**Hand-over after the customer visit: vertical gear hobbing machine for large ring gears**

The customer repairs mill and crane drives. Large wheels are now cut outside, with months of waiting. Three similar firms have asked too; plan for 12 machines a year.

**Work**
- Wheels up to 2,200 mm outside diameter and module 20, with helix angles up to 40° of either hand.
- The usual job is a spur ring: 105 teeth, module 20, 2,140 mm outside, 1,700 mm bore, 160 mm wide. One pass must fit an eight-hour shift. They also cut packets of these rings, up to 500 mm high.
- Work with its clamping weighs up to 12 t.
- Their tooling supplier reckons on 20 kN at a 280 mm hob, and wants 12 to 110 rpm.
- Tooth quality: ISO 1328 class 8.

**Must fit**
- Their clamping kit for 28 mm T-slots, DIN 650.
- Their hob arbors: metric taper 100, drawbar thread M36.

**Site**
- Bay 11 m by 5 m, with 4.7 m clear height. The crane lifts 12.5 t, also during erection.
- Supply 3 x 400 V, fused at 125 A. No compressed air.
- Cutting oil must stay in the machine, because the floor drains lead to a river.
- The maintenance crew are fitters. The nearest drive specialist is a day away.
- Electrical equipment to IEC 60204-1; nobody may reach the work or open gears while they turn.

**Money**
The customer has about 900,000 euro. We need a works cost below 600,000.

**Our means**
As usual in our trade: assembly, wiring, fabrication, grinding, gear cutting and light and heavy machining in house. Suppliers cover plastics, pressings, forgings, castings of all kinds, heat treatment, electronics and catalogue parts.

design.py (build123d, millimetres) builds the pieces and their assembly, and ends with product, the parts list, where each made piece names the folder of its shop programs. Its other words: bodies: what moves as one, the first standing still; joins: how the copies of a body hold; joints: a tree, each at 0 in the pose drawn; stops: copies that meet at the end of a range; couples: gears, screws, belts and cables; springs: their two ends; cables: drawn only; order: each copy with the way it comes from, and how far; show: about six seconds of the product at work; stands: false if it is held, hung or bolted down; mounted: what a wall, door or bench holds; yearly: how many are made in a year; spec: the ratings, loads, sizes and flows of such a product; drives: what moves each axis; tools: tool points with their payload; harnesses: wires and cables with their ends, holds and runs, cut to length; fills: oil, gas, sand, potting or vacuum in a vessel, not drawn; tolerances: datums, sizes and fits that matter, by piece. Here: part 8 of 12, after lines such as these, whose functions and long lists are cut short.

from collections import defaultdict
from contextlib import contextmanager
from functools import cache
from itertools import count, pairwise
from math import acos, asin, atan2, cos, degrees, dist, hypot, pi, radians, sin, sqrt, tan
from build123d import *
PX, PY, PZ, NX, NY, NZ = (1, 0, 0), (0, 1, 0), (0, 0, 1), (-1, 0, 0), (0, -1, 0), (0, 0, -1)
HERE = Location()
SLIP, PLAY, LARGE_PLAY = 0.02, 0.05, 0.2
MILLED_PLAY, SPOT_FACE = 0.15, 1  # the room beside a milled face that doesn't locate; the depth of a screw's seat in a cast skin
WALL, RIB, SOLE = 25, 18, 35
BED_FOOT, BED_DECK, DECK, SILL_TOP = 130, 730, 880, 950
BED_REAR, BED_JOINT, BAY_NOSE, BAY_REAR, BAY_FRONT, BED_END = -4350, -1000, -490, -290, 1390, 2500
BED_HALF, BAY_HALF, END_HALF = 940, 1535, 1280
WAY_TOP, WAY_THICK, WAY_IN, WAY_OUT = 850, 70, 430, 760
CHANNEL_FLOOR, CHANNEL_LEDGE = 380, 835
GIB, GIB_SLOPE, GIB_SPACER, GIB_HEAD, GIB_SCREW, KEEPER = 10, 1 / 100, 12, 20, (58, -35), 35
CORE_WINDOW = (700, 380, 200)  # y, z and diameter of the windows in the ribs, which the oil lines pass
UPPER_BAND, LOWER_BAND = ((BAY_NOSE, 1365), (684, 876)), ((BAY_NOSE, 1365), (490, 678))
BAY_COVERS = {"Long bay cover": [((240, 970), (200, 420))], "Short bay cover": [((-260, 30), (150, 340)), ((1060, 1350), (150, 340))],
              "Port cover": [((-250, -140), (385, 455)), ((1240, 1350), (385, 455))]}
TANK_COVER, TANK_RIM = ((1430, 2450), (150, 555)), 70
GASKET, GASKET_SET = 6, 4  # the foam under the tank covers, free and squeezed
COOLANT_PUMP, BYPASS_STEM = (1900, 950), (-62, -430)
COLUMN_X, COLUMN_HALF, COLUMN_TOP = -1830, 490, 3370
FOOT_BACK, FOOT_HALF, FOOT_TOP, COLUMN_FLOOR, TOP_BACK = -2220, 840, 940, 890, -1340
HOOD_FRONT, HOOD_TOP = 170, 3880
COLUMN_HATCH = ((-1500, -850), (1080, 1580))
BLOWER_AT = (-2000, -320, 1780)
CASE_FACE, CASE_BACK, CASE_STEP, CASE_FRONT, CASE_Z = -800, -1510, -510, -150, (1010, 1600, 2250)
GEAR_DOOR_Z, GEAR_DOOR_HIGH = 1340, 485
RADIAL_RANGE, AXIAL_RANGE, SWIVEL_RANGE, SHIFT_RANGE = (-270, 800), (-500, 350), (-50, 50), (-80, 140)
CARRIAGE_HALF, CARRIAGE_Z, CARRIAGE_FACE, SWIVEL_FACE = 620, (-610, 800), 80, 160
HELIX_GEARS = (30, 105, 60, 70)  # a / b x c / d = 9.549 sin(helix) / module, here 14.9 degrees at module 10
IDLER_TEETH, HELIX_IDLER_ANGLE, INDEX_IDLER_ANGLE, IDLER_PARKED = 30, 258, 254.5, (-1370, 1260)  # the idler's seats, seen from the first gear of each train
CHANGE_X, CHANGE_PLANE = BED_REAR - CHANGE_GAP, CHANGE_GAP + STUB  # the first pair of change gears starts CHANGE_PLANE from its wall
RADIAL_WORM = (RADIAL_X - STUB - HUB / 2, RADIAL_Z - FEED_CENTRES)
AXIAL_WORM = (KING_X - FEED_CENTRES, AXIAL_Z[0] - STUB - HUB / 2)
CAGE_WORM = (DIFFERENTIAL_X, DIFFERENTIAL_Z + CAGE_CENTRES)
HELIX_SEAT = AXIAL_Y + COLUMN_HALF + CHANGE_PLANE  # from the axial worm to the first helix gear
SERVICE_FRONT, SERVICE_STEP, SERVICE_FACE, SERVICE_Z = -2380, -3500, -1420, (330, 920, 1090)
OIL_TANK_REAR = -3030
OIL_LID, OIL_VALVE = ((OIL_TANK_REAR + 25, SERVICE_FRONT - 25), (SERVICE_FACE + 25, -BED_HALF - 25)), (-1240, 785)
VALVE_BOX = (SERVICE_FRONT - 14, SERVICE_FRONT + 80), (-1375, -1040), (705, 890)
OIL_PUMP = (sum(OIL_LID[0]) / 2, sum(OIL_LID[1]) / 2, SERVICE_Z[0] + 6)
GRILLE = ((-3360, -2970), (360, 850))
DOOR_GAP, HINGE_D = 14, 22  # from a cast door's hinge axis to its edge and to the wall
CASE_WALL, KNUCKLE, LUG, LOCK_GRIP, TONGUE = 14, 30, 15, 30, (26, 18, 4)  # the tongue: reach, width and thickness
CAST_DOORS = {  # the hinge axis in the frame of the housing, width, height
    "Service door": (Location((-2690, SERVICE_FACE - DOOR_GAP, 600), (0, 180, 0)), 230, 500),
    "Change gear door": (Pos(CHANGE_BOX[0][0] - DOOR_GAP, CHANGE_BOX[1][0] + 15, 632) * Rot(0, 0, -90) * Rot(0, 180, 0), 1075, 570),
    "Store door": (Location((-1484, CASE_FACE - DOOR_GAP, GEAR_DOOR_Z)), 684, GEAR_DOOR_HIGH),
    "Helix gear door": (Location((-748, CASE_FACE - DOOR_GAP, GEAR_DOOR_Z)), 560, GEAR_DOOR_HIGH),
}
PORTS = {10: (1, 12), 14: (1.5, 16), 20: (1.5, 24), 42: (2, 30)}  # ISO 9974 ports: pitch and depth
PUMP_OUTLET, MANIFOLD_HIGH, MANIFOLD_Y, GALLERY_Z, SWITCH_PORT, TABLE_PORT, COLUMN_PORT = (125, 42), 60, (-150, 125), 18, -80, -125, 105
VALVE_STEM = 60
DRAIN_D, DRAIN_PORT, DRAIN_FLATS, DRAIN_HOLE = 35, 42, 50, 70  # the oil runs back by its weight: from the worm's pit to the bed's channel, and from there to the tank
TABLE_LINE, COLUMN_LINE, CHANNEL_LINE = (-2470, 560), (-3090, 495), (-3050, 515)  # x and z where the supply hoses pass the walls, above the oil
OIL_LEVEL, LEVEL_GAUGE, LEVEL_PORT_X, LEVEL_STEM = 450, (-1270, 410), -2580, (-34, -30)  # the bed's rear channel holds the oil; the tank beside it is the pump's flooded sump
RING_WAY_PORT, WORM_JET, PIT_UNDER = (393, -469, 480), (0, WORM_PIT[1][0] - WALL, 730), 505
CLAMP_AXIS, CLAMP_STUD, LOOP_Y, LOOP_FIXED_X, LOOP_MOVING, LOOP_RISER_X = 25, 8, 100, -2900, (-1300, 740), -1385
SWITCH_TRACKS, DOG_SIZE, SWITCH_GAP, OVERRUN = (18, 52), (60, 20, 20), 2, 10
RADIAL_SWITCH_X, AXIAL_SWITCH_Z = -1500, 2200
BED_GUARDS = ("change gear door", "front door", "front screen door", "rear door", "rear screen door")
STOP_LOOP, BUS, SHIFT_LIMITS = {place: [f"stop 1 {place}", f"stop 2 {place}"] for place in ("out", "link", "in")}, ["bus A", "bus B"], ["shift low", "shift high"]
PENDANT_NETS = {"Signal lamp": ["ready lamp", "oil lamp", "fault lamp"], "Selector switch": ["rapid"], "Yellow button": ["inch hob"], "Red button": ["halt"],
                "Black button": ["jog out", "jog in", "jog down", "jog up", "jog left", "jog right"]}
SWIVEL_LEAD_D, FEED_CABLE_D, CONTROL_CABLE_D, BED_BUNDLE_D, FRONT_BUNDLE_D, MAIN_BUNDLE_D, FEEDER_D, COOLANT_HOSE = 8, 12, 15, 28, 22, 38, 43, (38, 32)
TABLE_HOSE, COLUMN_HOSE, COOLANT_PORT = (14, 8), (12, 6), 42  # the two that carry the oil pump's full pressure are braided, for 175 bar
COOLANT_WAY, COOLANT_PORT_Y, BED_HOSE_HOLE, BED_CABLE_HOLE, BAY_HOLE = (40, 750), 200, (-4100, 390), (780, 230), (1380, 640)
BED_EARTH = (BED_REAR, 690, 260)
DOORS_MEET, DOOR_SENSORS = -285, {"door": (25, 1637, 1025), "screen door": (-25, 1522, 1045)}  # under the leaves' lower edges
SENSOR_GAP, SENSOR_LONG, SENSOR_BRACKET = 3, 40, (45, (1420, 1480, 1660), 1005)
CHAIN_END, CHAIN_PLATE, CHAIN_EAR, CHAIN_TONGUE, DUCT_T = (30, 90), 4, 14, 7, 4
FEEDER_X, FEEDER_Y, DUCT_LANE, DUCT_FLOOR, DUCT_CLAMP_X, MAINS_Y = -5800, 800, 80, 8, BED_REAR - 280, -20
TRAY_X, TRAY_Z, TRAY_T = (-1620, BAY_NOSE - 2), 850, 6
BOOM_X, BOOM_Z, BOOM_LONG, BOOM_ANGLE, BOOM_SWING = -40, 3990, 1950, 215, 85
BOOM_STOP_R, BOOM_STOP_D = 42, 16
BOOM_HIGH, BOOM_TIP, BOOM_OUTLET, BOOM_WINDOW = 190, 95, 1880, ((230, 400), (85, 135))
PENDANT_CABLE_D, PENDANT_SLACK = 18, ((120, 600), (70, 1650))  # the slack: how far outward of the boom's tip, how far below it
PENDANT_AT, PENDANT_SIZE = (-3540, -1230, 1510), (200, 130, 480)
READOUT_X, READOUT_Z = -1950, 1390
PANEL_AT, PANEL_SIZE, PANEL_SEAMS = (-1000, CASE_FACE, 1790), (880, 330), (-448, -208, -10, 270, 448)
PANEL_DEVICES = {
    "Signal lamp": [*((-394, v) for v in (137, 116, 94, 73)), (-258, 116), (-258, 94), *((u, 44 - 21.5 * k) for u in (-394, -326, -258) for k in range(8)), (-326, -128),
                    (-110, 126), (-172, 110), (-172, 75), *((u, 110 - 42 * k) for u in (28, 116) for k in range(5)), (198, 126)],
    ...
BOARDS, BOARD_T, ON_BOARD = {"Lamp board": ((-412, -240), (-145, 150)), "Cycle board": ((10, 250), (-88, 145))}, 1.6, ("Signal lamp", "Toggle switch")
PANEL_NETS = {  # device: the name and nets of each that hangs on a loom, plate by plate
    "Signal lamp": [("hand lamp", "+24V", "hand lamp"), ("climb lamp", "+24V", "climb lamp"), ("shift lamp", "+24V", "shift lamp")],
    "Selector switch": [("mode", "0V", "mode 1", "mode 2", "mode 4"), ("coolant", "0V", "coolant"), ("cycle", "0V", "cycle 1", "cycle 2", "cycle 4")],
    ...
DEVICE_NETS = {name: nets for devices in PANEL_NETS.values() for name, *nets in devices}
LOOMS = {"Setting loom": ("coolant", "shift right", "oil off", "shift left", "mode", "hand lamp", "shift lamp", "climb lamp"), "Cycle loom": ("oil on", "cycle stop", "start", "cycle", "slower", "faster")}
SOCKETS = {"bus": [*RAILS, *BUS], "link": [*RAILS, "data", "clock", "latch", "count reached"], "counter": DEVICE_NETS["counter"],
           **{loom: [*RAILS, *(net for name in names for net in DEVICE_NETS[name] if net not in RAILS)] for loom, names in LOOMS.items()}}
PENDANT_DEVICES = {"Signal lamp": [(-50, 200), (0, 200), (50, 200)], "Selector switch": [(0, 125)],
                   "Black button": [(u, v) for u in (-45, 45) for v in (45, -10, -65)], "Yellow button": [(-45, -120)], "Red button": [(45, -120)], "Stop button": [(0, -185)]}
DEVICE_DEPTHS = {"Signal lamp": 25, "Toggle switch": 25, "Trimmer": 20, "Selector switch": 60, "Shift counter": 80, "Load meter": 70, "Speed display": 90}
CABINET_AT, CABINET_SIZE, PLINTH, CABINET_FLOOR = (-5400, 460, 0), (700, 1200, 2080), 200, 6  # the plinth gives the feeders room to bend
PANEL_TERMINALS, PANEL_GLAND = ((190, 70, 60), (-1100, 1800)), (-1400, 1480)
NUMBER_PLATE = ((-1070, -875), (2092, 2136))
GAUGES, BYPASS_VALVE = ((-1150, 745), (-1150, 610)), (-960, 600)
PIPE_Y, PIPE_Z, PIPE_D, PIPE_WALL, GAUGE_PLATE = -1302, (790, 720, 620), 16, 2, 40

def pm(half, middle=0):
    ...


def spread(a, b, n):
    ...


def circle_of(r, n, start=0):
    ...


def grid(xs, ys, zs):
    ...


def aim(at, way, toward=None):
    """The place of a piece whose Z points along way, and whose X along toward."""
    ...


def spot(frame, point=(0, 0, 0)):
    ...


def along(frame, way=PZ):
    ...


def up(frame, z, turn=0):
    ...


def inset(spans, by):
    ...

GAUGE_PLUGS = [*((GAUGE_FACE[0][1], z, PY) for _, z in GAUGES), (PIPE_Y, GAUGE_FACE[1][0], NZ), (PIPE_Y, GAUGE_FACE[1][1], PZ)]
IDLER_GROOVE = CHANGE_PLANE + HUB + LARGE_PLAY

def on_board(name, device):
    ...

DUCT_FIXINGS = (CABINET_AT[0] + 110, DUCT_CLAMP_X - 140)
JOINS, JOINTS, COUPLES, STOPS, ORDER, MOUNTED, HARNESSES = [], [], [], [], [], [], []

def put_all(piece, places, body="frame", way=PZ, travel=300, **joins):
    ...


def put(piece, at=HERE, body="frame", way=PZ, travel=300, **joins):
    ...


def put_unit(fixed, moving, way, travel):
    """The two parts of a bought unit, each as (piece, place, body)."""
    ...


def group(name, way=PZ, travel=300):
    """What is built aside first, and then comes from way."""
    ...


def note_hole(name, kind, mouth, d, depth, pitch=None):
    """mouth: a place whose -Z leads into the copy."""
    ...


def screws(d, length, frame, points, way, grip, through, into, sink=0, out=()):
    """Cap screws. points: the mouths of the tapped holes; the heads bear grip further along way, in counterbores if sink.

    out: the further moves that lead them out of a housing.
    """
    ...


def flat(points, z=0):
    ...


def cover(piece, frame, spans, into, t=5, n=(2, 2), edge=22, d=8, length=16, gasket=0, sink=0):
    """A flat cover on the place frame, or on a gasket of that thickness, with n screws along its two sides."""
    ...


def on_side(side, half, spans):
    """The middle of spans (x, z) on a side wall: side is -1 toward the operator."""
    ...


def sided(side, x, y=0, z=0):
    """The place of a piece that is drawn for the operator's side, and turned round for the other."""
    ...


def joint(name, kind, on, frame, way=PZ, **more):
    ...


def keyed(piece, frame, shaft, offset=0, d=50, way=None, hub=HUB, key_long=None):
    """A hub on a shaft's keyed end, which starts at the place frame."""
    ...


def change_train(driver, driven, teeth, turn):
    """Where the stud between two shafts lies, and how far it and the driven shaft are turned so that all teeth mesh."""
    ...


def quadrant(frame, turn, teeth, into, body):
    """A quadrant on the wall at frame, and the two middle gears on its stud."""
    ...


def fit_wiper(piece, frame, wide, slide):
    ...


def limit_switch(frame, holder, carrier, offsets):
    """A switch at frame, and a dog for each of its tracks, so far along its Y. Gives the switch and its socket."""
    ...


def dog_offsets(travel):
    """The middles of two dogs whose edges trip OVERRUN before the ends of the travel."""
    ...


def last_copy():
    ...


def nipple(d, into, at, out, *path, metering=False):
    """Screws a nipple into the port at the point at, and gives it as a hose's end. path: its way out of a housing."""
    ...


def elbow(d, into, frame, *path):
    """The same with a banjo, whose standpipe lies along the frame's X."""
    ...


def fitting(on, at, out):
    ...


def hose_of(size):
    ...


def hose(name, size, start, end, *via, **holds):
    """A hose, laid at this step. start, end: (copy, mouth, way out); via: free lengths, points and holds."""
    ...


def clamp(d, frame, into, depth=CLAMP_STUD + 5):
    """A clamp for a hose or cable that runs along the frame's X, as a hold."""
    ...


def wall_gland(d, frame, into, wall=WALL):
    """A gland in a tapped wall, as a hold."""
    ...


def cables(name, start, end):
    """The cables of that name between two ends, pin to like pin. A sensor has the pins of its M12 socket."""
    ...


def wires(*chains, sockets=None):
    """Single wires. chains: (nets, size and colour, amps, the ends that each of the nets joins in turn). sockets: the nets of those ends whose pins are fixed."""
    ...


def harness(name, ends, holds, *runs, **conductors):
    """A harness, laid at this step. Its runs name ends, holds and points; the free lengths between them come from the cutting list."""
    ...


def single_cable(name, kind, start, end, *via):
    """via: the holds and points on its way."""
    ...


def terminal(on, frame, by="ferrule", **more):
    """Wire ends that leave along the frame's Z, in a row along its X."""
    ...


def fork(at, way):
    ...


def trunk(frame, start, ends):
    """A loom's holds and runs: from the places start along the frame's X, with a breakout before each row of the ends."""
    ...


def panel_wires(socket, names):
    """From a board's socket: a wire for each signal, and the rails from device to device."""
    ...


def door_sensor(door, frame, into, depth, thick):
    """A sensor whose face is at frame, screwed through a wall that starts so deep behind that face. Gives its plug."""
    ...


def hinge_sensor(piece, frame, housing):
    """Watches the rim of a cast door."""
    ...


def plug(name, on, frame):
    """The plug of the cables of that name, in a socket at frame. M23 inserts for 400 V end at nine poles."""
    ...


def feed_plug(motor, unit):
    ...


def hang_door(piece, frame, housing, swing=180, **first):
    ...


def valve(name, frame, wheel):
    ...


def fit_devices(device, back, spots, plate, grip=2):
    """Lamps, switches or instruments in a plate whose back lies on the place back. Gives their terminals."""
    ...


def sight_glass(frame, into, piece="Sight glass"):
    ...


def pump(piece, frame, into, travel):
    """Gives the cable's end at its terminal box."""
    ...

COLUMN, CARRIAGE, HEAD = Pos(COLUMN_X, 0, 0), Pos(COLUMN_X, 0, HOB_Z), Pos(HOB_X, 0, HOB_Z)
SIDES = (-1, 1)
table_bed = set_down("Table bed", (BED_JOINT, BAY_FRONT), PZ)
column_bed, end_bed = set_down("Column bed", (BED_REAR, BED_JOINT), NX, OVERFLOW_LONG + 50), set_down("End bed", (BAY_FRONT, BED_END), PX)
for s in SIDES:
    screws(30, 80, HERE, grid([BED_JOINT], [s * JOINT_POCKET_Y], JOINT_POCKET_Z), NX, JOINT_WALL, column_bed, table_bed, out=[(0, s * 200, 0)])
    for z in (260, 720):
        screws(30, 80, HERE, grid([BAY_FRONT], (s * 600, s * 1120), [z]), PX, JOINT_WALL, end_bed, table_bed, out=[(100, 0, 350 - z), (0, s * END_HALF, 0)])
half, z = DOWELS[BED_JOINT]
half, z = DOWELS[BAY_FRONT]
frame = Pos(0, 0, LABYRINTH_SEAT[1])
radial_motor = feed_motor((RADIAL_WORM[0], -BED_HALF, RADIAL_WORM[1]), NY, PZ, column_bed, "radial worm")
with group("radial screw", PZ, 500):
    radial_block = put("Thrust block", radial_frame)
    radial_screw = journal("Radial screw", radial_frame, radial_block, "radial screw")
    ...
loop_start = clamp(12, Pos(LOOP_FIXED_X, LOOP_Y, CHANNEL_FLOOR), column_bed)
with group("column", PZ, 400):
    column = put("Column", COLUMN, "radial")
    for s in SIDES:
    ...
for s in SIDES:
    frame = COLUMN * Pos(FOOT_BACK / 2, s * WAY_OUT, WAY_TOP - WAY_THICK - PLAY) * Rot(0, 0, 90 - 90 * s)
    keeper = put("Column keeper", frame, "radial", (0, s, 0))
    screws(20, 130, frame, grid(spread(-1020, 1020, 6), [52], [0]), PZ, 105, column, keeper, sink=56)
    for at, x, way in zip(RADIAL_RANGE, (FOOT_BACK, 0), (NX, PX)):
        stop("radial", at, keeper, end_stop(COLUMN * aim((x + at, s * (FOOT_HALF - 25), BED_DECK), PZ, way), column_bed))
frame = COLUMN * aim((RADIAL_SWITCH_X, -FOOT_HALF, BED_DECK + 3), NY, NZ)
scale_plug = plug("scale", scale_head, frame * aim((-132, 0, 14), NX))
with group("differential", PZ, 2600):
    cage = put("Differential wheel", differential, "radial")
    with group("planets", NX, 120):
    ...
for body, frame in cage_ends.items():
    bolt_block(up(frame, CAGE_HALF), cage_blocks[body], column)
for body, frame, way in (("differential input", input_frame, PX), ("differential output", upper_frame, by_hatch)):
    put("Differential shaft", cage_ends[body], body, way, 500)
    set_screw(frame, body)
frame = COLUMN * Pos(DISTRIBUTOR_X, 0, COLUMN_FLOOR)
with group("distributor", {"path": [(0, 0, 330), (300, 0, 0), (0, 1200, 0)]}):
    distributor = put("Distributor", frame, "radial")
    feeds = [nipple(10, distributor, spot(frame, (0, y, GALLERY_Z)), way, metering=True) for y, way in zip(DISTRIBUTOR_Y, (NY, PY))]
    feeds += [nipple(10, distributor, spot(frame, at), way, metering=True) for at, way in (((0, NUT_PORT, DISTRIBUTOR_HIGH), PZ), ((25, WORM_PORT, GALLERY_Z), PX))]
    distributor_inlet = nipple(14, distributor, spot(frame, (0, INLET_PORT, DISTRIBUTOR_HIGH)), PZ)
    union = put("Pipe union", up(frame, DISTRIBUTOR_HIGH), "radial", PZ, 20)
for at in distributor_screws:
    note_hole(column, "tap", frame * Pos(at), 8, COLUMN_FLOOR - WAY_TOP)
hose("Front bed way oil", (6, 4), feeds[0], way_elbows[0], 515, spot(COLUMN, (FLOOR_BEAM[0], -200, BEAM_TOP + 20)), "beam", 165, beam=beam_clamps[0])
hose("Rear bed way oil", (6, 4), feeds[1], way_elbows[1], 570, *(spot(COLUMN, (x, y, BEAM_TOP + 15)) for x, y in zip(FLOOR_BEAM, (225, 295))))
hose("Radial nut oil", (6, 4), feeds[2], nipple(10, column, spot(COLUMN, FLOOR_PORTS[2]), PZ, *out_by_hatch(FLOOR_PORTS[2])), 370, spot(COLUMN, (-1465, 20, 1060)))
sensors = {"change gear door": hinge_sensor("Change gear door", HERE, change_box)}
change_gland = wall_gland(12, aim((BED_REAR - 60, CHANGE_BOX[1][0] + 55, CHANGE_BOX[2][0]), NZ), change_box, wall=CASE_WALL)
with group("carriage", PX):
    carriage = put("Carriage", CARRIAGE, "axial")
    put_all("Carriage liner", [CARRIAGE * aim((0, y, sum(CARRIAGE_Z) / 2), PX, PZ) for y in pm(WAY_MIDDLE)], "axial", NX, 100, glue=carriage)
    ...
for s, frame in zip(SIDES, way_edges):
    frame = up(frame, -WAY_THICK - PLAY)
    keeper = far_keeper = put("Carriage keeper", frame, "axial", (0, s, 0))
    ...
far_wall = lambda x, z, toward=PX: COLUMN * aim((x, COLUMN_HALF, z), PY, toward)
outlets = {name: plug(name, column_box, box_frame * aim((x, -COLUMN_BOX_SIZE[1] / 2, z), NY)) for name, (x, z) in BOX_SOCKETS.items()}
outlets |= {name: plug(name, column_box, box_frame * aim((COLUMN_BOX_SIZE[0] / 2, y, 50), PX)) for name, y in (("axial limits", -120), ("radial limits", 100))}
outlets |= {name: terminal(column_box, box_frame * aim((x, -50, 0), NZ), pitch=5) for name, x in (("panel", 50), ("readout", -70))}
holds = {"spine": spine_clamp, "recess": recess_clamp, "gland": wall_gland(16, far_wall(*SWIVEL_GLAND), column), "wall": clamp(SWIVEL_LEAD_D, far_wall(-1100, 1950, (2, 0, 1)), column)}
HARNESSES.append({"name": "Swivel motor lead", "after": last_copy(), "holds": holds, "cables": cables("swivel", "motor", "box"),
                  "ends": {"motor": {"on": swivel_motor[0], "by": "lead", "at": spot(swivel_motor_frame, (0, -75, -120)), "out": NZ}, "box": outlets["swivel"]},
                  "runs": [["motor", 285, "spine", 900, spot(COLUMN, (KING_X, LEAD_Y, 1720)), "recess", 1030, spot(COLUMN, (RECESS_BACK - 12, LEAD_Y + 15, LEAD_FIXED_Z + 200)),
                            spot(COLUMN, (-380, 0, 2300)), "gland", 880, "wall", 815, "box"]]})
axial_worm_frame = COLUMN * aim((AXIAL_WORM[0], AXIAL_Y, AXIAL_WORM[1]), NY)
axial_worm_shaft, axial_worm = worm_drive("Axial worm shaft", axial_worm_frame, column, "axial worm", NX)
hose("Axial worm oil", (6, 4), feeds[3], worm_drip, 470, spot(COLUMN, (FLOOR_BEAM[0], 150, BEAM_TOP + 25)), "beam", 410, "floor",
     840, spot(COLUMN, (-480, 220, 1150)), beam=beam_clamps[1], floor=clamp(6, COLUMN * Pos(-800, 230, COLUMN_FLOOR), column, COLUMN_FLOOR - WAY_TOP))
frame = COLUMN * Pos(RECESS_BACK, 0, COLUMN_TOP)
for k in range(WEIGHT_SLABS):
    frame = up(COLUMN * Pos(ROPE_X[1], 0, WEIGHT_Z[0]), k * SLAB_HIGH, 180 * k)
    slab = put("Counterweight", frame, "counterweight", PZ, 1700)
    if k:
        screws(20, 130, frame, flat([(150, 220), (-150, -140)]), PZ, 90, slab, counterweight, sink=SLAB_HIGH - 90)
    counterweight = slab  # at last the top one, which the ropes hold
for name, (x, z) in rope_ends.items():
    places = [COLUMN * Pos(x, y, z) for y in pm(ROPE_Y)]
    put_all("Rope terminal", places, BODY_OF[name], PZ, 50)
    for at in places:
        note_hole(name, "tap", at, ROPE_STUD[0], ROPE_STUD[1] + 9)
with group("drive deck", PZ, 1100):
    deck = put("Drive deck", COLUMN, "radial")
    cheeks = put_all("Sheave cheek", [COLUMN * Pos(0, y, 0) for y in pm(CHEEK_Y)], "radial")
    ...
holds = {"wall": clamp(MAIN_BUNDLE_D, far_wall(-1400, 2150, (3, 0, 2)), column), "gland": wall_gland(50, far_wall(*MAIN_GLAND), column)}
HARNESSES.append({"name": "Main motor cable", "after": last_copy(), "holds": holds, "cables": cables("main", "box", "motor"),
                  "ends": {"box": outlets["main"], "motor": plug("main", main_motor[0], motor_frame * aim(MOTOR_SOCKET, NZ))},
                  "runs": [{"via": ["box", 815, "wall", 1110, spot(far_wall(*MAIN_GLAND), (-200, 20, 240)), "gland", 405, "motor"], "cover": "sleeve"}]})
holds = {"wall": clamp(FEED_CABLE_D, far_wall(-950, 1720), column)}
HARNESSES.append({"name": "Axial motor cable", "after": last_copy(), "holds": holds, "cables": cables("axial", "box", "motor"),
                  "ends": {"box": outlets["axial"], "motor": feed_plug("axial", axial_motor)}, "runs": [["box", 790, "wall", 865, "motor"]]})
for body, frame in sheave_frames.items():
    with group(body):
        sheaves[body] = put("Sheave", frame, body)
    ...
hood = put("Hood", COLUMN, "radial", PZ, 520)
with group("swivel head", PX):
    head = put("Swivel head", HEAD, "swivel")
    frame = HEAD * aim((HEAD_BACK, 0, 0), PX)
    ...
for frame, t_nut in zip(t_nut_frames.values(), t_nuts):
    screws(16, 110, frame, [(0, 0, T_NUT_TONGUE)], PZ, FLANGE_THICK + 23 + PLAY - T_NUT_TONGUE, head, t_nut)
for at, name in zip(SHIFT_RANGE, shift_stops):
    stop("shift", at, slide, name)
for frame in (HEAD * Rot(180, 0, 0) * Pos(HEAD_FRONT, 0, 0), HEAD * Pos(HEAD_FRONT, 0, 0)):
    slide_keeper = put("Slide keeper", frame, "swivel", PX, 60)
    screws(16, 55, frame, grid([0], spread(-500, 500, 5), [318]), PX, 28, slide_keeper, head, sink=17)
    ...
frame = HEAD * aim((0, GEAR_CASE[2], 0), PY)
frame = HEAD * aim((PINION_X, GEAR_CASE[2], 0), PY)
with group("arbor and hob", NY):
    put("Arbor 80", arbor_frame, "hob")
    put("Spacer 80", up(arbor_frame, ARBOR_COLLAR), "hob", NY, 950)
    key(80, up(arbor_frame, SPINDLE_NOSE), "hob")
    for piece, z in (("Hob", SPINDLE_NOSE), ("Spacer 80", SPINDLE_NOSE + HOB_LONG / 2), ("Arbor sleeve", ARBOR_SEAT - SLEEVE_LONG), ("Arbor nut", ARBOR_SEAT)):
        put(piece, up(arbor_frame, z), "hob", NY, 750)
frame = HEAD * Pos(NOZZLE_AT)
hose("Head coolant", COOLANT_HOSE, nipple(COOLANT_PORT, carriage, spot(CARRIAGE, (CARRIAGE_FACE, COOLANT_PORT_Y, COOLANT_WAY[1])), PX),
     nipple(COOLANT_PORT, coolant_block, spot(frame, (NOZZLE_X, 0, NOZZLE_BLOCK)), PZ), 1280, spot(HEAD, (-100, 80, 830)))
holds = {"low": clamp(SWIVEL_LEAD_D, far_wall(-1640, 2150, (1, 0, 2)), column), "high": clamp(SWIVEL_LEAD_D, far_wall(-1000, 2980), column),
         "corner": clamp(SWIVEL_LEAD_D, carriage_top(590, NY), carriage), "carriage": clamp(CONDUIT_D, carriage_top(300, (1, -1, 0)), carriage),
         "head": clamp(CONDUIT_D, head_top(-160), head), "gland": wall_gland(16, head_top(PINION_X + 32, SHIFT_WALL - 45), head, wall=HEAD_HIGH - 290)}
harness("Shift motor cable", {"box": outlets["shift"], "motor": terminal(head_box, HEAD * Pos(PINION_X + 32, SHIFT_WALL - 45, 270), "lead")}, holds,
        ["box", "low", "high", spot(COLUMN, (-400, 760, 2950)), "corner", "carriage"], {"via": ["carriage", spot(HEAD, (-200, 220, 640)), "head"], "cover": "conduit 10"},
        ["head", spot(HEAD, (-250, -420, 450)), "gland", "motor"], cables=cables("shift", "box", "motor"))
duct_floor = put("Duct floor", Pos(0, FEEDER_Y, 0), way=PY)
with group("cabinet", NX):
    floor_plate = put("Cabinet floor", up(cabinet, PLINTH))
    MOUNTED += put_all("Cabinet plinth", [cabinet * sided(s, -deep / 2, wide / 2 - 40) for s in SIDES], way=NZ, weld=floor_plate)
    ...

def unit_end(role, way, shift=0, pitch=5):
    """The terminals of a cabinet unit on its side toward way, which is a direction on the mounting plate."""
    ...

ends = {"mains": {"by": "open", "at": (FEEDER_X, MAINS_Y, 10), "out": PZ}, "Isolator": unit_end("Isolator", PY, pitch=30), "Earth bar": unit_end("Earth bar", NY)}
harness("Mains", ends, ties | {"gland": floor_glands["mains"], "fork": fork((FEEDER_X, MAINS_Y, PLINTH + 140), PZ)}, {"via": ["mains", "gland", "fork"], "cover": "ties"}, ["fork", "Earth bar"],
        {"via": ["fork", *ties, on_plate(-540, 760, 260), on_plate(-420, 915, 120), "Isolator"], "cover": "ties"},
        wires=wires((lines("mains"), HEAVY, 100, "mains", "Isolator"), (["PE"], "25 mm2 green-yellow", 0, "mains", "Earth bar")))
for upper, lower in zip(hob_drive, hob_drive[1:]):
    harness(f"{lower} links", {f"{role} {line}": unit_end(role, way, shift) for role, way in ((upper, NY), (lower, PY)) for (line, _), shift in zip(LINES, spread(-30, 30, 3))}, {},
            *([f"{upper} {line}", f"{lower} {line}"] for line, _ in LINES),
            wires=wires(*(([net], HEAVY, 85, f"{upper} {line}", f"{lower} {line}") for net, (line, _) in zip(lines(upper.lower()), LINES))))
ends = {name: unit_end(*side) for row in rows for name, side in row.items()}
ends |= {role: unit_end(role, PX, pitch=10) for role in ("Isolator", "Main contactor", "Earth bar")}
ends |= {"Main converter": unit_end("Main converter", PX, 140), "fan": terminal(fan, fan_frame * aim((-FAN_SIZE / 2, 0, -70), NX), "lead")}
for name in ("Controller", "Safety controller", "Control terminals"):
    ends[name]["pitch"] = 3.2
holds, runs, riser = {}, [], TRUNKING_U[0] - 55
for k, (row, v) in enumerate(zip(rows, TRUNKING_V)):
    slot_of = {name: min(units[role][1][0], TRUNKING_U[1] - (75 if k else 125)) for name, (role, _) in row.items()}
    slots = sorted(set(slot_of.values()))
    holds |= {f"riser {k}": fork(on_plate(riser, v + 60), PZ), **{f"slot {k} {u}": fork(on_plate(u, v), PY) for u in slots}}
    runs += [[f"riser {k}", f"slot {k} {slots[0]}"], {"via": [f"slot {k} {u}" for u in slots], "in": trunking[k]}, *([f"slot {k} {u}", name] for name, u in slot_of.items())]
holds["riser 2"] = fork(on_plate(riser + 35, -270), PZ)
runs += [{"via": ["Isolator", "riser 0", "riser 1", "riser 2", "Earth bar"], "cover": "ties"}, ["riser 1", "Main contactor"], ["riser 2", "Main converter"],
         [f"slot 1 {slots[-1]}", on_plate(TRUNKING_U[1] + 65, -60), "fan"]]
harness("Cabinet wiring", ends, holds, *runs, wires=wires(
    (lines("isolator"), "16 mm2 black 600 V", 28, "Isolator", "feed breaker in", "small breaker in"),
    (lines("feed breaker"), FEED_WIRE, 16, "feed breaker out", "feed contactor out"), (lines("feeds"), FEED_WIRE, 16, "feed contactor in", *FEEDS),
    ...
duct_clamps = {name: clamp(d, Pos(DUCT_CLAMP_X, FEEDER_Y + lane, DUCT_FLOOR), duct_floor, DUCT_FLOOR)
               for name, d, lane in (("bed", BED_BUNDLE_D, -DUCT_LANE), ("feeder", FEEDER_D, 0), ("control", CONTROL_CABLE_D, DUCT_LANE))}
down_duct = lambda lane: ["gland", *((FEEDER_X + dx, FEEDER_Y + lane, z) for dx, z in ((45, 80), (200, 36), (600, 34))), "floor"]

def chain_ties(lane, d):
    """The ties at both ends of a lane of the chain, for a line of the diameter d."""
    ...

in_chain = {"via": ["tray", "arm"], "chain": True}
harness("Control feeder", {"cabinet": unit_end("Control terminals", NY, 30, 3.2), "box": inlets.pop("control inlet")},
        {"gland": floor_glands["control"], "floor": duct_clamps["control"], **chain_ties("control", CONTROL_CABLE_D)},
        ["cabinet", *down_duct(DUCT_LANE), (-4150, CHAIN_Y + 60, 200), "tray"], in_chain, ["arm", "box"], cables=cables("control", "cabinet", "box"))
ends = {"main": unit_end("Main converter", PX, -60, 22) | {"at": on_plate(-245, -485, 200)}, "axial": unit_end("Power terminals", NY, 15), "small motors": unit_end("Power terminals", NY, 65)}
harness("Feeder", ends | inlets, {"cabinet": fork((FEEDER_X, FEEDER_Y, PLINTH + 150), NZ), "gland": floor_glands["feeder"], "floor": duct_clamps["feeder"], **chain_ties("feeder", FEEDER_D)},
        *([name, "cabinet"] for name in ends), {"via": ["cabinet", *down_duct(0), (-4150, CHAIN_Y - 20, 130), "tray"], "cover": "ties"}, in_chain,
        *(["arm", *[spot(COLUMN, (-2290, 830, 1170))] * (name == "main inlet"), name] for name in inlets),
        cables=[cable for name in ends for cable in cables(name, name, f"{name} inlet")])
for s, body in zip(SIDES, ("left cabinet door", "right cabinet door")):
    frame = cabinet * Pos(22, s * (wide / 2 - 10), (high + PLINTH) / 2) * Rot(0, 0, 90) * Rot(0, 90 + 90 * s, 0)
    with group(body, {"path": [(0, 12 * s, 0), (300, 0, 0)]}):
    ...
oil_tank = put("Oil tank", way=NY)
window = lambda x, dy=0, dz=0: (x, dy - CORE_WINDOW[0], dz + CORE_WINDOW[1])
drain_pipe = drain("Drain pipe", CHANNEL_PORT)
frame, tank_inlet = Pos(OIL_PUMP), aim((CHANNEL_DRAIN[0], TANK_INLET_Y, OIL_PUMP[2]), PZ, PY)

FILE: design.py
with group("oil tank lid", NY, 60):
    oil_lid = put("Oil tank lid", up(frame, -12))
    note_hole(oil_lid, "tap", tank_inlet, DRAIN_PORT, 12, PORTS[DRAIN_PORT][0])
    put("Drain elbow", tank_inlet, travel=20, crimp=drain_pipe)
    level_port = Pos(LEVEL_PORT_X, LEVEL_GAUGE[0], OIL_PUMP[2])
    note_hole(oil_lid, "tap", level_port, 10, 12, PORTS[10][0])
    level_feed = elbow(10, oil_lid, level_port)
screws(8, 25, HERE, grid(*inset(OIL_LID, 16), [OIL_PUMP[2] - 12]), PZ, 12, oil_lid, oil_tank)
pump_leads = {"oil pump": pump("Oil pump", up(frame, 0, 90), oil_lid, 200)}
manifold_frame = frame * Pos(-PUMP_OUTLET[0] - 50, 0, 0)
with group("oil manifold", NX, 40):
    oil_manifold = put("Oil manifold", manifold_frame)
    put("Outlet ring", manifold_frame * aim((48.85, 0, PUMP_OUTLET[1]), PX), way=PX, travel=10)
    table_feed = nipple(14, oil_manifold, spot(manifold_frame, (0, TABLE_PORT, MANIFOLD_HIGH)), PZ)
    column_feed = elbow(14, oil_manifold, manifold_frame * aim((0, COLUMN_PORT, MANIFOLD_HIGH), PZ, NX))
    put("Screw plug", manifold_frame * aim((0, MANIFOLD_Y[1], GALLERY_Z), PY), way=PY, travel=12)
    put("Oil filter", up(manifold_frame, MANIFOLD_HIGH), travel=20)
    pressure_switch = put("Pressure switch", manifold_frame * Pos(0, SWITCH_PORT, MANIFOLD_HIGH), travel=20)
screws(8, 70, manifold_frame, [(35, -100, 0), (-38, 48, 0)], PZ, MANIFOLD_HIGH, oil_manifold, oil_lid)
hose("Column oil", COLUMN_HOSE, column_feed, distributor_inlet,
     1435, (COLUMN_LINE[0], -BED_HALF, COLUMN_LINE[1]), (CHANNEL_LINE[0], -WAY_IN, CHANNEL_LINE[1]), (CHANNEL_LINE[0], 0, CHANNEL_FLOOR + CLAMP_AXIS), "bed",
     1200, (-2500, LOOP_Y, 570), "column", 640, spot(COLUMN, (LOOP_RISER_X, LOOP_Y, WAY_TOP)), spot(COLUMN, (LOOP_RISER_X - 100, LOOP_Y, 1090)), bed=loop_start, column=loop_end)

# ---- the coolant's way from the end bed's tank, through the beds' cores and the chain, to the carriage
frame = Pos(*COOLANT_PUMP, DECK)
pump_leads["coolant pump"] = pump("Coolant pump", frame, end_bed, 700)
coolant_pump, coolant_outlet = pump_leads["coolant pump"]["on"], frame * aim((0, *PUMP_OUTLET), PY)
note_hole(coolant_pump, "tap", coolant_outlet, COOLANT_PORT, 20, PORTS[COOLANT_PORT][0])
far_window = lambda x, dy=0: (x, CORE_WINDOW[0] + dy, CORE_WINDOW[1] - 70)
through_bay = lambda dz: [(BAY_FRONT + 150, BAY_HOLE[0], BAY_HOLE[1] + 30 + dz), (BAY_FRONT - 80, BAY_HOLE[0], BAY_HOLE[1] + dz), (1100, 1050, 380 + dz), (1020, 820, 340 + dz)]
ends = {"in": nipple(COOLANT_PORT, coolant_pump, spot(coolant_outlet), PY), "out": elbow(COOLANT_PORT, carriage, CARRIAGE * aim((COOLANT_WAY[0], CARRIAGE_HALF, COOLANT_WAY[1]), PY, NX))}
holds = {"low": clamp(COOLANT_HOSE[0], far_wall(-1790, 1950, (1, 0, 2)), column), "high": clamp(COOLANT_HOSE[0], far_wall(-1150, 2750, (3, 0, 1)), column)}
harness("Coolant hose", {name: fitting(*end) for name, end in ends.items()}, holds | chain_ties("coolant", COOLANT_HOSE[0]),
        ["in", *through_bay(12), far_window(750), far_window(-3750), (BED_HOSE_HOLE[0], BED_HALF - WALL, BED_HOSE_HOLE[1]), "tray"], in_chain,
        ["arm", spot(COLUMN, (-2230, 900, 1200)), spot(COLUMN, (-2000, 700, 1650)), "low", "high", "out"], cables=hose_of(COOLANT_HOSE))

# ---- the sliding doors' sensors, and the cables to all that stands on the beds
holds = {"cabinet": fork((FEEDER_X - 20, FEEDER_Y - DUCT_LANE, PLINTH + 160), (1, 0, -4)), "gland": floor_glands["bed"], "floor": duct_clamps["bed"], "rear": fork((BED_REAR - 150, FEEDER_Y - DUCT_LANE, 70), (2, 0, 1)),
         **{f"wall {k + 1}": clamp(FRONT_BUNDLE_D, aim((BED_REAR, y, 200), NX, NY), column_bed) for k, y in enumerate((400, -200, -800))},
         "corner": fork((BED_REAR + 130, -BED_HALF - 130, 220), PX), "side": clamp(CONTROL_CABLE_D, aim((-3350, -BED_HALF, 250), NY), column_bed),
         "tank": fork((OIL_TANK_REAR + 20, -1060, 640), PX), "gear box": change_gland, "rear core": fork(far_window(-150, 40), PX)}
runs = [{"via": ["cabinet", *down_duct(-DUCT_LANE), "rear", "wall 1", "wall 2", "wall 3", "corner", "side", "tank"], "cover": "ties"},
        ["corner", (-4100, -1130, 450), (-3950, -1165, 830), "radial"], ["corner", "gear box", "change gear door"], ["tank", "oil pump"], ["tank", (-2910, -1120, 690), (-2880, -1230, 690), "oil pressure"],
        ["rear", (BED_REAR + 20, *BED_CABLE_HOLE), far_window(-3750, 40), "rear core"], ["rear core", far_window(750, 40), *through_bay(-15)[::-1], (1850, 1330, 950), "coolant pump"]]
for s, side in zip(SIDES, ("front", "rear")):
    frame = sided(s, DOORS_MEET)
    bracket = put("Sensor bracket", frame)
    screws(8, 20, frame, grid(pm(25), [-SENSOR_BRACKET[1][0] - 20], [DECK]), PZ, TRAY_T, bracket, table_bed)
    for door, (x, y, z) in DOOR_SENSORS.items():
        sensors[f"{side} {door}"] = door_sensor(f"{side} {door}", aim((DOORS_MEET + x, s * y, z - SENSOR_GAP), NZ, PY), bracket, z - SENSOR_GAP - SENSOR_BRACKET[2] - TRAY_T, TRAY_T) | {"exit": PX}
    holds |= {f"{side} deck": wall_gland(20, Pos(DOORS_MEET + 200, s * 1450, DECK), table_bed), f"{side} sill": fork((DOORS_MEET + 110, s * 1500, SILL_TOP + 25), NX)}
    start = ["rear core"] if s > 0 else ["tank", (-2600, -1000, 680), (TABLE_LINE[0] - 12, -BED_HALF, TABLE_LINE[1] + 12), window(-2200, -40, -70), window(-200, -40, -70)]
    runs += [[*start, (0, s * 910, 330), (-60, s * 1400, 480), f"{side} deck", f"{side} sill"], *([f"{side} sill", f"{side} {door}"] for door in DOOR_SENSORS)]
loads = {"radial": feed_plug("radial", radial_motor), **pump_leads, **sensors,
         "oil pressure": plug("oil pressure", pressure_switch, manifold_frame * Pos(0, SWITCH_PORT, MANIFOLD_HIGH + 72))}
ends = {f"{name} terminals": unit_end("Power terminals", NY, shift) for name, shift in (("radial", -22), ("oil pump", -53), ("coolant pump", -80))}
ends |= {f"{name} terminals": unit_end("Control terminals", NY, 10 * k - 78, 2.4) for k, name in enumerate(("oil pressure", *BED_GUARDS))}
ends["Earth bar"] = unit_end("Earth bar", PX, -60)
earth_screw, = screws(8, 16, HERE, [BED_EARTH], NX, 2, None, column_bed)
harness("Bed cables", ends | loads | {"bed": {"on": earth_screw, "by": "ring M8", "at": BED_EARTH, "out": NZ, "row": NX}}, holds, *([name, "cabinet"] for name in ends), *runs, ["rear", "bed"],
        cables=[cable for name in loads for cable in cables(name, f"{name} terminals", name)], wires=wires((["PE"], "25 mm2 green-yellow", 0, "Earth bar", "bed")))
frame = Pos(0, FEEDER_Y, DUCT_FLOOR)
screws(6, 12, frame, grid(DUCT_FIXINGS, pm(182), [0]), PZ, DUCT_T, put("Floor duct", frame, way={"path": [(40, 0, 0), (0, 0, 300)]}), duct_floor)

# ---- service housing, valves, gauges and the beds' covers
service_housing = put("Service housing", way={"path": [(0, -5, 0), (0, 0, 500)]})
for x in (-4200, -2560):
    for z in (670, 420):
        inward = (0, 0, 200 - z) if x < RADIAL_WORM[0] else (sum(GRILLE[0]) / 2 - x, 0, 0)
        screws(16, 40, HERE, [(x, -BED_HALF, z)], NY, 14, service_housing, column_bed, out=[inward, (0, -600, 0)])
frame = aim((VALVE_BOX[0][1], *OIL_VALVE), PX)
oil_valve = valve("oil valve", frame, "Large hand wheel")
pipe_ports = [nipple(20, table_bed, (BAY_FRONT - 50, PIPE_Y, z), NX, (-30, 0, 0), (-180, 100, 0), (0, 0, 80 - z)) for z in PIPE_Z[1:]]
pipe_ports.insert(0, elbow(20, table_bed, aim((BAY_FRONT - 50, PIPE_Y, PIPE_Z[0]), NX, (0, 1, -1)), (-30, 0, 0), (-150, 80, 0), (0, 0, 100 - PIPE_Z[0])))
ring_way_port = elbow(14, table_bed, aim(RING_WAY_PORT, NZ, (5, -3, 0)), (0, 0, -20), (60, -60, 0), (0, 0, -340))
worm_jet = nipple(14, table_bed, WORM_JET, NY, (0, -30, 0), (0, 0, -650))
hose("Valve oil", TABLE_HOSE, table_feed, (oil_valve, spot(frame, (0, 0, -VALVE_STEM)), NX), 820, (-2760, -1300, 760))
hose("Table oil", TABLE_HOSE, (oil_valve, spot(frame, (9, 0, 15 - VALVE_STEM)), PY), pipe_ports[2], 5420,
     (TABLE_LINE[0], -BED_HALF, TABLE_LINE[1]), window(-2200, 45, -70), window(850, 45, -70), (1060, -910, 340), (1100, -1250, 560))
hose("Ring way oil", (10, 7), pipe_ports[0], ring_way_port, 1255, (1110, -910, 430), (810, -690, 420))
hose("Index worm oil", (10, 7), pipe_ports[1], worm_jet, 1405, (810, -1400, 640), (270, -1400, 640))
cover("Grille", on_side(-1, -SERVICE_FACE, GRILLE), GRILLE, service_housing, t=12, edge=18, length=25, sink=SPOT_FACE)
hang_door("Service door", HERE, service_housing)
frame = aim((SERVICE_FRONT, *LEVEL_GAUGE), PX)
note_hole(service_housing, "drill", frame * Pos(0, LEVEL_STEM[0], 0), 14, CASE_WALL)
level_gauge = sight_glass(frame, service_housing, "Level gauge")
HARNESSES.append({"name": "Oil level", "after": pump_leads["oil pump"]["on"], "runs": [["in", 72, "out"]], "cables": hose_of((6, 4)),
                  "ends": {"in": fitting(*level_feed), "out": fitting(level_gauge, spot(frame, (0, *LEVEL_STEM)), NX) | {"after": last_copy()}}})
frame = aim((BED_END, *BYPASS_VALVE), PX)
note_hole(end_bed, "tap", frame, 20, WALL, 1.5)
bypass_valve = valve("coolant bypass", frame, "Small hand wheel")  # it trims the flow at the hob by spilling into the tank
hose("Coolant bypass", (12, 9), (coolant_pump, spot(Pos(*COOLANT_PUMP, DECK), (0, *BYPASS_STEM)), NY), (bypass_valve, spot(frame, (0, 0, -VALVE_STEM)), NX),
     2160, (COOLANT_PUMP[0], 420, 400), (COOLANT_PUMP[0] + 80, -420, 400))

for s in SIDES:
    cover("Upper band", on_side(s, BAY_HALF, UPPER_BAND), UPPER_BAND, table_bed, n=(3, 1), edge=330)
    frame = Pos(0, s * (BAY_HALF + 2.5), 0)
    screws(8, 16, frame, grid((-160, 440, 1035), [-2.5 * s], [590]), (0, s, 0), 5, put("Lower band", frame, way=(0, s, 0), travel=40), table_bed)
    for piece, places in BAY_COVERS.items():
        for spans in places if s < 0 or piece == "Short bay cover" else ():
            cover(piece, on_side(s, BAY_HALF, spans), spans, table_bed, n={"Long bay cover": (3, 2), "Short bay cover": (2, 2), "Port cover": (2, 1)}[piece], edge=18)
    frame = on_side(s, END_HALF, TANK_COVER)
    put("Tank gasket", frame, way=along(frame), travel=40)
    cover("Tank cover", frame, TANK_COVER, end_bed, n=(4, 3), edge=32, length=20, gasket=GASKET_SET)
spans = ((BAY_NOSE, BAY_FRONT), (DECK, SILL_TOP))
cover("Sill strip", on_side(-1, BAY_HALF, spans), spans, table_bed, t=8, n=(16, 1), edge=80, d=10, length=25)
unions = put_all("Pipe union", [aim((BAY_FRONT, PIPE_Y, z), PX) for z in PIPE_Z], way=PX, travel=20)
pipes = [put("Gauge pipe", aim((BAY_FRONT, PIPE_Y, z), PX), way=PX, crimp=union) for z, union in zip(PIPE_Z, unions)]
with group("gauges", PX):
    manifold = put("Gauge manifold", Pos(BED_END, 0, 0))
    for z, pipe in zip(PIPE_Z, pipes):
        put("Pipe union", aim((BED_END, PIPE_Y, z), NX), way=NX, travel=20, crimp=pipe)
    for frame in (aim((BED_END + GAUGE_PLATE, *at), PX) for at in GAUGES):
        put_unit(("Pressure gauge", frame, "frame"), ("Gauge dial", frame, "frame"), PX, 20)
    for *at, way in GAUGE_PLUGS:
        put("Screw plug", aim((BED_END + GAUGE_PLATE / 2, *at), way), way=way, travel=12)
screws(10, 55, HERE, grid([BED_END], (-1235, -1035), (550, 810)), PX, GAUGE_PLATE, manifold, end_bed)

# ---- the column's covers and controls
screws(8, 16, COLUMN, grid([0], (-780, -330, 330, 780), [958]), PX, 4, put("Chip apron", COLUMN, "radial", PX), column)
for s in SIDES:
    for x, way, toward in ((0, PX, PY), (FOOT_BACK, NX, NY)):
        fit_wiper("Way wiper", COLUMN * aim((x, s * (WAY_IN + WAY_OUT) / 2, WAY_TOP), way, toward), WAY_OUT - WAY_IN, column)
socket = limit_switch(COLUMN * aim((RADIAL_SWITCH_X, FOOT_HALF, BED_DECK + DOG_SIZE[2] + SWITCH_GAP), PY, NZ), column, column_bed, [-at for at in dog_offsets(RADIAL_RANGE)])
single_cable("Radial limit cable", "radial limits", outlets["radial limits"], plug("radial limits", *socket))
socket = limit_switch(COLUMN * aim((-WAY_THICK - PLAY - KEEPER - DOG_SIZE[2] - SWITCH_GAP, COLUMN_HALF, AXIAL_SWITCH_Z), PY, PX), column, far_keeper, dog_offsets(AXIAL_RANGE))
single_cable("Axial limit cable", "axial limits", outlets["axial limits"], plug("axial limits", *socket), clamp(6, far_wall(-900, 1900, (3, 0, 2)), column))
frame = COLUMN * Pos(FOOT_BACK, 0, 0)
screws(8, 16, frame, grid([0], pm(400), [978]), NX, 4, put("Tail cover", frame, "radial", PZ), column)
cover("Column hatch", COLUMN * on_side(1, COLUMN_HALF, COLUMN_HATCH), COLUMN_HATCH, column)
frame = COLUMN * aim(BLOWER_AT, NX)
blower = put("Blower", frame, "radial", NX, 60)
for s in SIDES:
    screws(10, 30, frame, grid([s * 122], pm(122), [0]), PZ, 12, blower, column, out=[(0, s * 100, 0)])
single_cable("Blower cable", "blower", outlets["blower"], terminal(blower, frame * aim((115, 0, 60), PX), "lead"), spot(COLUMN, (-2020, 420, 1730)))
near_wall = lambda x, z: COLUMN * aim((x, -COLUMN_HALF, z), NY)
(block_wide, block_high, _), block_frame = PANEL_TERMINALS[0], near_wall(*PANEL_TERMINALS[1])
panel_block = put("Panel terminals", block_frame, "radial", NY, 40)
screws(6, 12, block_frame, grid(pm(block_wide / 2 + 10), [0], [0]), PZ, 4, panel_block, column)
panel_end = lambda u, way: terminal(panel_block, block_frame * aim((u, way[1] * block_high / 2, 40), way), pitch=6)
single_cable("Panel cable", "panel", outlets["panel"], panel_end(-40, NY), wall_gland(20, near_wall(*PANEL_GLAND), column))
control_case = put("Control case", COLUMN, "radial", NY)
for xs, zs, inward in (((-1400, -400), [CASE_Z[0] + 45], (0, -40, 100)), ([CASE_BACK + 45], (1700, 1930), (80, 0, 0)), ([CASE_STEP - 45], (1700, 1930), (-80, 0, 0))):
    screws(12, 40, COLUMN, grid(xs, [-COLUMN_HALF], zs), NY, 14, control_case, column, out=[inward, (0, -400, 0)])

# ---- helix change gears, set for spur gears: for a helix, the last gear and the lock's key go on the differential's worm shaft.
# For the other hand the idler moves from the store to its seat under the first gear, and the stud slides from that gear to the idler
(x, z), turn, _ = change_train(AXIAL_WORM, CAGE_WORM, HELIX_GEARS, 0)
helix_frame, helix_b, _ = quadrant(COLUMN * aim((x, -COLUMN_HALF, z), NY), turn, HELIX_GEARS, column, "helix gears")
put("Circlip", up(axial_worm_frame, HELIX_SEAT - 1.5), "axial worm", NY, 300, snap=axial_worm_shaft)
helix_a = keyed(f"Helix gear {HELIX_GEARS[0]}", up(axial_worm_frame, HELIX_SEAT), axial_worm_shaft, d=30, way={"path": [(0, -130, 0), (-40, 0, 0), (0, -200, 0)]})
frame = COLUMN * aim((-1150, -COLUMN_HALF, GEAR_DOOR_Z), NY)
note_hole(column, "tap", frame, 16, WALL)
for piece in (f"Helix gear {HELIX_GEARS[3]}", "Gear peg"):
    put(piece, frame, "radial", NY, 80)
frame = near_wall(*IDLER_PARKED)
with group("idler", NY):
    idler_stud = put("Idler stud", frame, "radial")
    put("Idler gear", up(frame, CHANGE_PLANE), "idler", NY, 70)
    put("Circlip", up(frame, IDLER_GROOVE), "radial", NY, 20, snap=idler_stud)
joint("idler", "hinge", "radial", frame)

# ---- the control case's doors, panel and readout
single_cable("Helix door lead", "helix gear door", hinge_sensor("Helix gear door", COLUMN, control_case), panel_end(60, NY), spot(COLUMN, (-800, -700, 1560)))
single_cable("Store door lead", "store door", hinge_sensor("Store door", COLUMN, control_case), panel_end(25, NY), spot(COLUMN, (-1350, -660, 1560)))
store_door = hang_door("Store door", COLUMN, control_case, 149, boom=30)
hang_door("Helix gear door", COLUMN, control_case, 152)
frame = COLUMN * CAST_DOORS["Store door"][0] * aim((DOOR_GAP + 85, -10, GEAR_DOOR_HIGH / 2 - 85), NY)
screws(6, 40, frame, grid(pm(52), [0], [0]), PZ, 32, put("Chart holder", frame, "store door", NY, 40), store_door)
panel = COLUMN * aim(PANEL_AT, NY)
fitted = defaultdict(dict)  # device: the terminals at each of its places
with group("control panel", NY, 150):
    panel_frame = put("Panel frame", panel, "radial")
    for k, piece in enumerate(("Lamp plate", "Setting plate", "Cycle plate", "Meter plate")):
        plate = put(piece, panel, "radial", PY, 20)
        for device, spots in PANEL_DEVICES.items():
            spots = [(u, v) for u, v in spots if PANEL_SEAMS[k] < u < PANEL_SEAMS[k + 1]]
            dials = [(u, v) for u, v in spots if device == "Selector switch" and v > 0]
            if dials:
                put_all("Selector dial", [panel * Pos(u, v, 2) for u, v in dials], "radial", NY, 20, glue=plate)
            for places, grip in ((dials, 4), ([at for at in spots if at not in dials], 2)):
                if places:
                    fitted[device].update(zip(places, fit_devices(device, panel, places, plate, grip)))
    lamp_board, cycle_board = (put(name, panel * aim((0, 0, 2 - DEVICE_DEPTHS["Signal lamp"]), NZ, NX), "radial", PY, 80,
                                   solder=[fitted[device].pop(at)["on"] for device in ON_BOARD for at in on_board(name, device)]) for name in BOARDS)
    panel_ends = {name: end for device, devices in PANEL_NETS.items() for (name, *_), end in zip(devices, fitted[device].values())}
    harness("Counter lead", {"board": {"board": lamp_board, "ref": "J2"}, "counter": panel_ends["counter"]}, {}, {"via": ["board", "counter"], "cover": "ties"}, wires=panel_wires("counter", ["counter"]))
    harness("Board link", {"board": {"board": cycle_board, "ref": "J2"}, "lamps": {"board": lamp_board, "ref": "J1"}}, {}, {"via": ["board", spot(panel, (-110, 20, -55)), "lamps"], "cover": "ties"},
            wires=wires((SOCKETS["link"], "AWG22 grey", 0.8, "board", "lamps")))
    for (loom, names), ref, frame in zip(LOOMS.items(), ("J3", "J4"), (aim((0, -10, -115), NZ, NX), aim((0, -95, -105), NZ, PX))):
        ends = {name: panel_ends[name] for name in names}
        holds, runs = trunk(panel * frame, ["board"], ends)
        harness(loom, ends | {"board": {"board": cycle_board, "ref": ref, "keyed": "by length: neither loom reaches the other's socket"}}, holds, *runs, wires=panel_wires(loom, names))
ends = {name: panel_ends[name] for name in ("stop", "load trimmer", "speed trimmer", "load meter", "speed display")}
holds, runs = trunk(panel * aim((0, 30, -150), NZ, PX), ["terminals"], ends)
harness("Panel loom", ends | {"terminals": panel_end(40, PY), "board": {"board": cycle_board, "ref": "J1"}}, holds, *runs, [next(iter(holds)), "board"], wires=wires(
    (["+24V"], "0.5 mm2 brown", 1.5, "terminals", "board", "speed display"), (["0V"], "0.5 mm2 blue", 1.5, "terminals", "board", "speed display", "load meter"),
    *((nets, "0.5 mm2 black", 0.1, *between) for nets, *between in (
        (BUS, "terminals", "board"), (DEVICE_NETS["stop"], "terminals", "stop"), (["hob load"], "terminals", "load trimmer"), (["hob speed"], "terminals", "speed trimmer"),
        (["load reading"], "load trimmer", "load meter"), (["speed reading"], "speed trimmer", "speed display"))), sockets={"board": SOCKETS["bus"]}))
screws(5, 16, panel, grid(spread(-362, 362, 4), pm(184), [0]) + grid(pm(459), pm(85), [0]), PZ, 7, panel_frame, control_case, sink=5)
cover("Number plate", COLUMN * on_side(-1, -CASE_FACE, NUMBER_PLATE), NUMBER_PLATE, control_case, t=2, edge=7, d=4, length=10)
frame = COLUMN * Pos(READOUT_X, -COLUMN_HALF, READOUT_Z)
readout_arm = put("Readout arm", frame, "radial", NY, 40)
screws(10, 30, frame, grid(pm(41), [0], pm(30)), NY, 14, readout_arm, column)
readout = put("Readout", frame * Pos(0, -440, 25), "radial", PZ, 40)
screws(6, 20, frame, grid([0], (-455, -375), [25]), NZ, 12 - SPOT_FACE, readout_arm, readout, sink=SPOT_FACE)
single_cable("Readout supply", "readout", outlets["readout"], terminal(readout, frame * aim((45, -365, 25), NZ), "lead"), wall_gland(16, frame * aim((60, 0, -280), NY), column))
single_cable("Scale cable", "scale", scale_plug, plug("scale", readout, frame * aim((45, -400, 25), NZ)))

# ---- boom and pendant
boom = COLUMN * Pos(BOOM_X, 0, BOOM_Z) * Rot(0, 0, BOOM_ANGLE)
frame = up(boom, HOOD_TOP - BOOM_Z)
boom_post = put("Boom post", frame, "radial")
screws(12, 40, frame, flat(circle_of(70, 4, 45)), PZ, 20, boom_post, hood)
pendant_way = [clamp(PENDANT_CABLE_D, far_wall(*at, (1, 0, 3)), column) for at in ((-1650, 2400), (-1340, 3250))]
pendant_way += [spot(COLUMN, (-1180, 500, 3800)), *(clamp(PENDANT_CABLE_D, COLUMN * aim((*at, HOOD_TOP), PZ, toward), hood, 12) for at, toward in (((-1050, 330), (1, -1, 0)), ((-500, 130), (3, -1, 0))))]
stop_pin = put("Stop pin", boom * Pos(BOOM_STOP_R, 0, -30), "radial", press=boom_post)
with group("boom"):
    boom_hub = put("Boom hub", boom, "boom")
    boom_arm = put("Boom arm", boom, "boom", along(boom, PX), weld=boom_hub)
    boom_side = put("Boom side", boom, "boom", along(boom, PX), weld=[boom_hub, boom_arm])
    frame = boom * aim((BOOM_OUTLET, 0, 0), NZ)
    note_hole(boom_arm, "tap", frame, 25, 4, 1.5)
    boom_gland = {"by": put("Cable gland", frame, "boom", NZ, 20), "at": spot(frame, (0, 0, 15)), "along": NZ}
    put("Boom lid", boom * Pos(60, 0, BOOM_HIGH - 4) * Rot(0, degrees(atan2(BOOM_HIGH - 4 - BOOM_TIP, BOOM_LONG - 60)), 0), "boom", weld=[boom_arm, boom_side])
frame = up(boom, BOOM_HIGH + 0.2)
screws(16, 80, frame, [(0, 0, 0)], PZ, 52, put("Boom cap", frame, "radial"), boom_post, sink=18)
pendant = Pos(PENDANT_AT) * Rot(0, 0, 25) * aim((0, -PENDANT_SIZE[1] / 2, 0), NY)
gland = pendant * aim((0, PENDANT_SIZE[2] / 2, -PENDANT_SIZE[1] / 2), PY)
with group("pendant", NY):
    pendant_case = put("Pendant case", pendant, "pendant")
    pendant_gland = {"by": put("Cable gland", gland, "pendant", PZ, 20), "at": spot(gland, (0, 0, 15)), "along": NZ}
    with group("pendant plate", along(pendant), 100):
        plate = put("Pendant plate", pendant, "pendant")
        pendant_ends = {device: fit_devices(device, pendant, spots, plate) for device, spots in PENDANT_DEVICES.items()}
    screws(4, 10, pendant, grid(pm(PENDANT_SIZE[0] / 2 - 15), pm(PENDANT_SIZE[2] / 2 - 15), [0]), PZ, 2, plate, pendant_case)
ends = {net: end for device, nets in PENDANT_NETS.items() for net, end in zip(nets, pendant_ends[device])} | {"stop": pendant_ends["Stop button"][0]}
lamps = PENDANT_NETS["Signal lamp"]
jogs = [*PENDANT_NETS["Black button"], "inch hob", "halt"]
columns = [["rapid", *jogs[::2]], jogs[1::2]]
breakouts, runs = trunk(pendant * aim((0, -20, -100), NZ, NY), ["strip"], ends)
ends |= {"box": outlets["pendant"], "strip": {"by": "strip", "body": "pendant", "at": spot(gland, (0, 0, -30)), "along": NZ}}
holds = {f"clamp {k + 1}": hold for k, hold in enumerate(item for item in pendant_way if isinstance(item, dict))}
window_x, window_z = (sum(span) / 2 for span in BOOM_WINDOW)
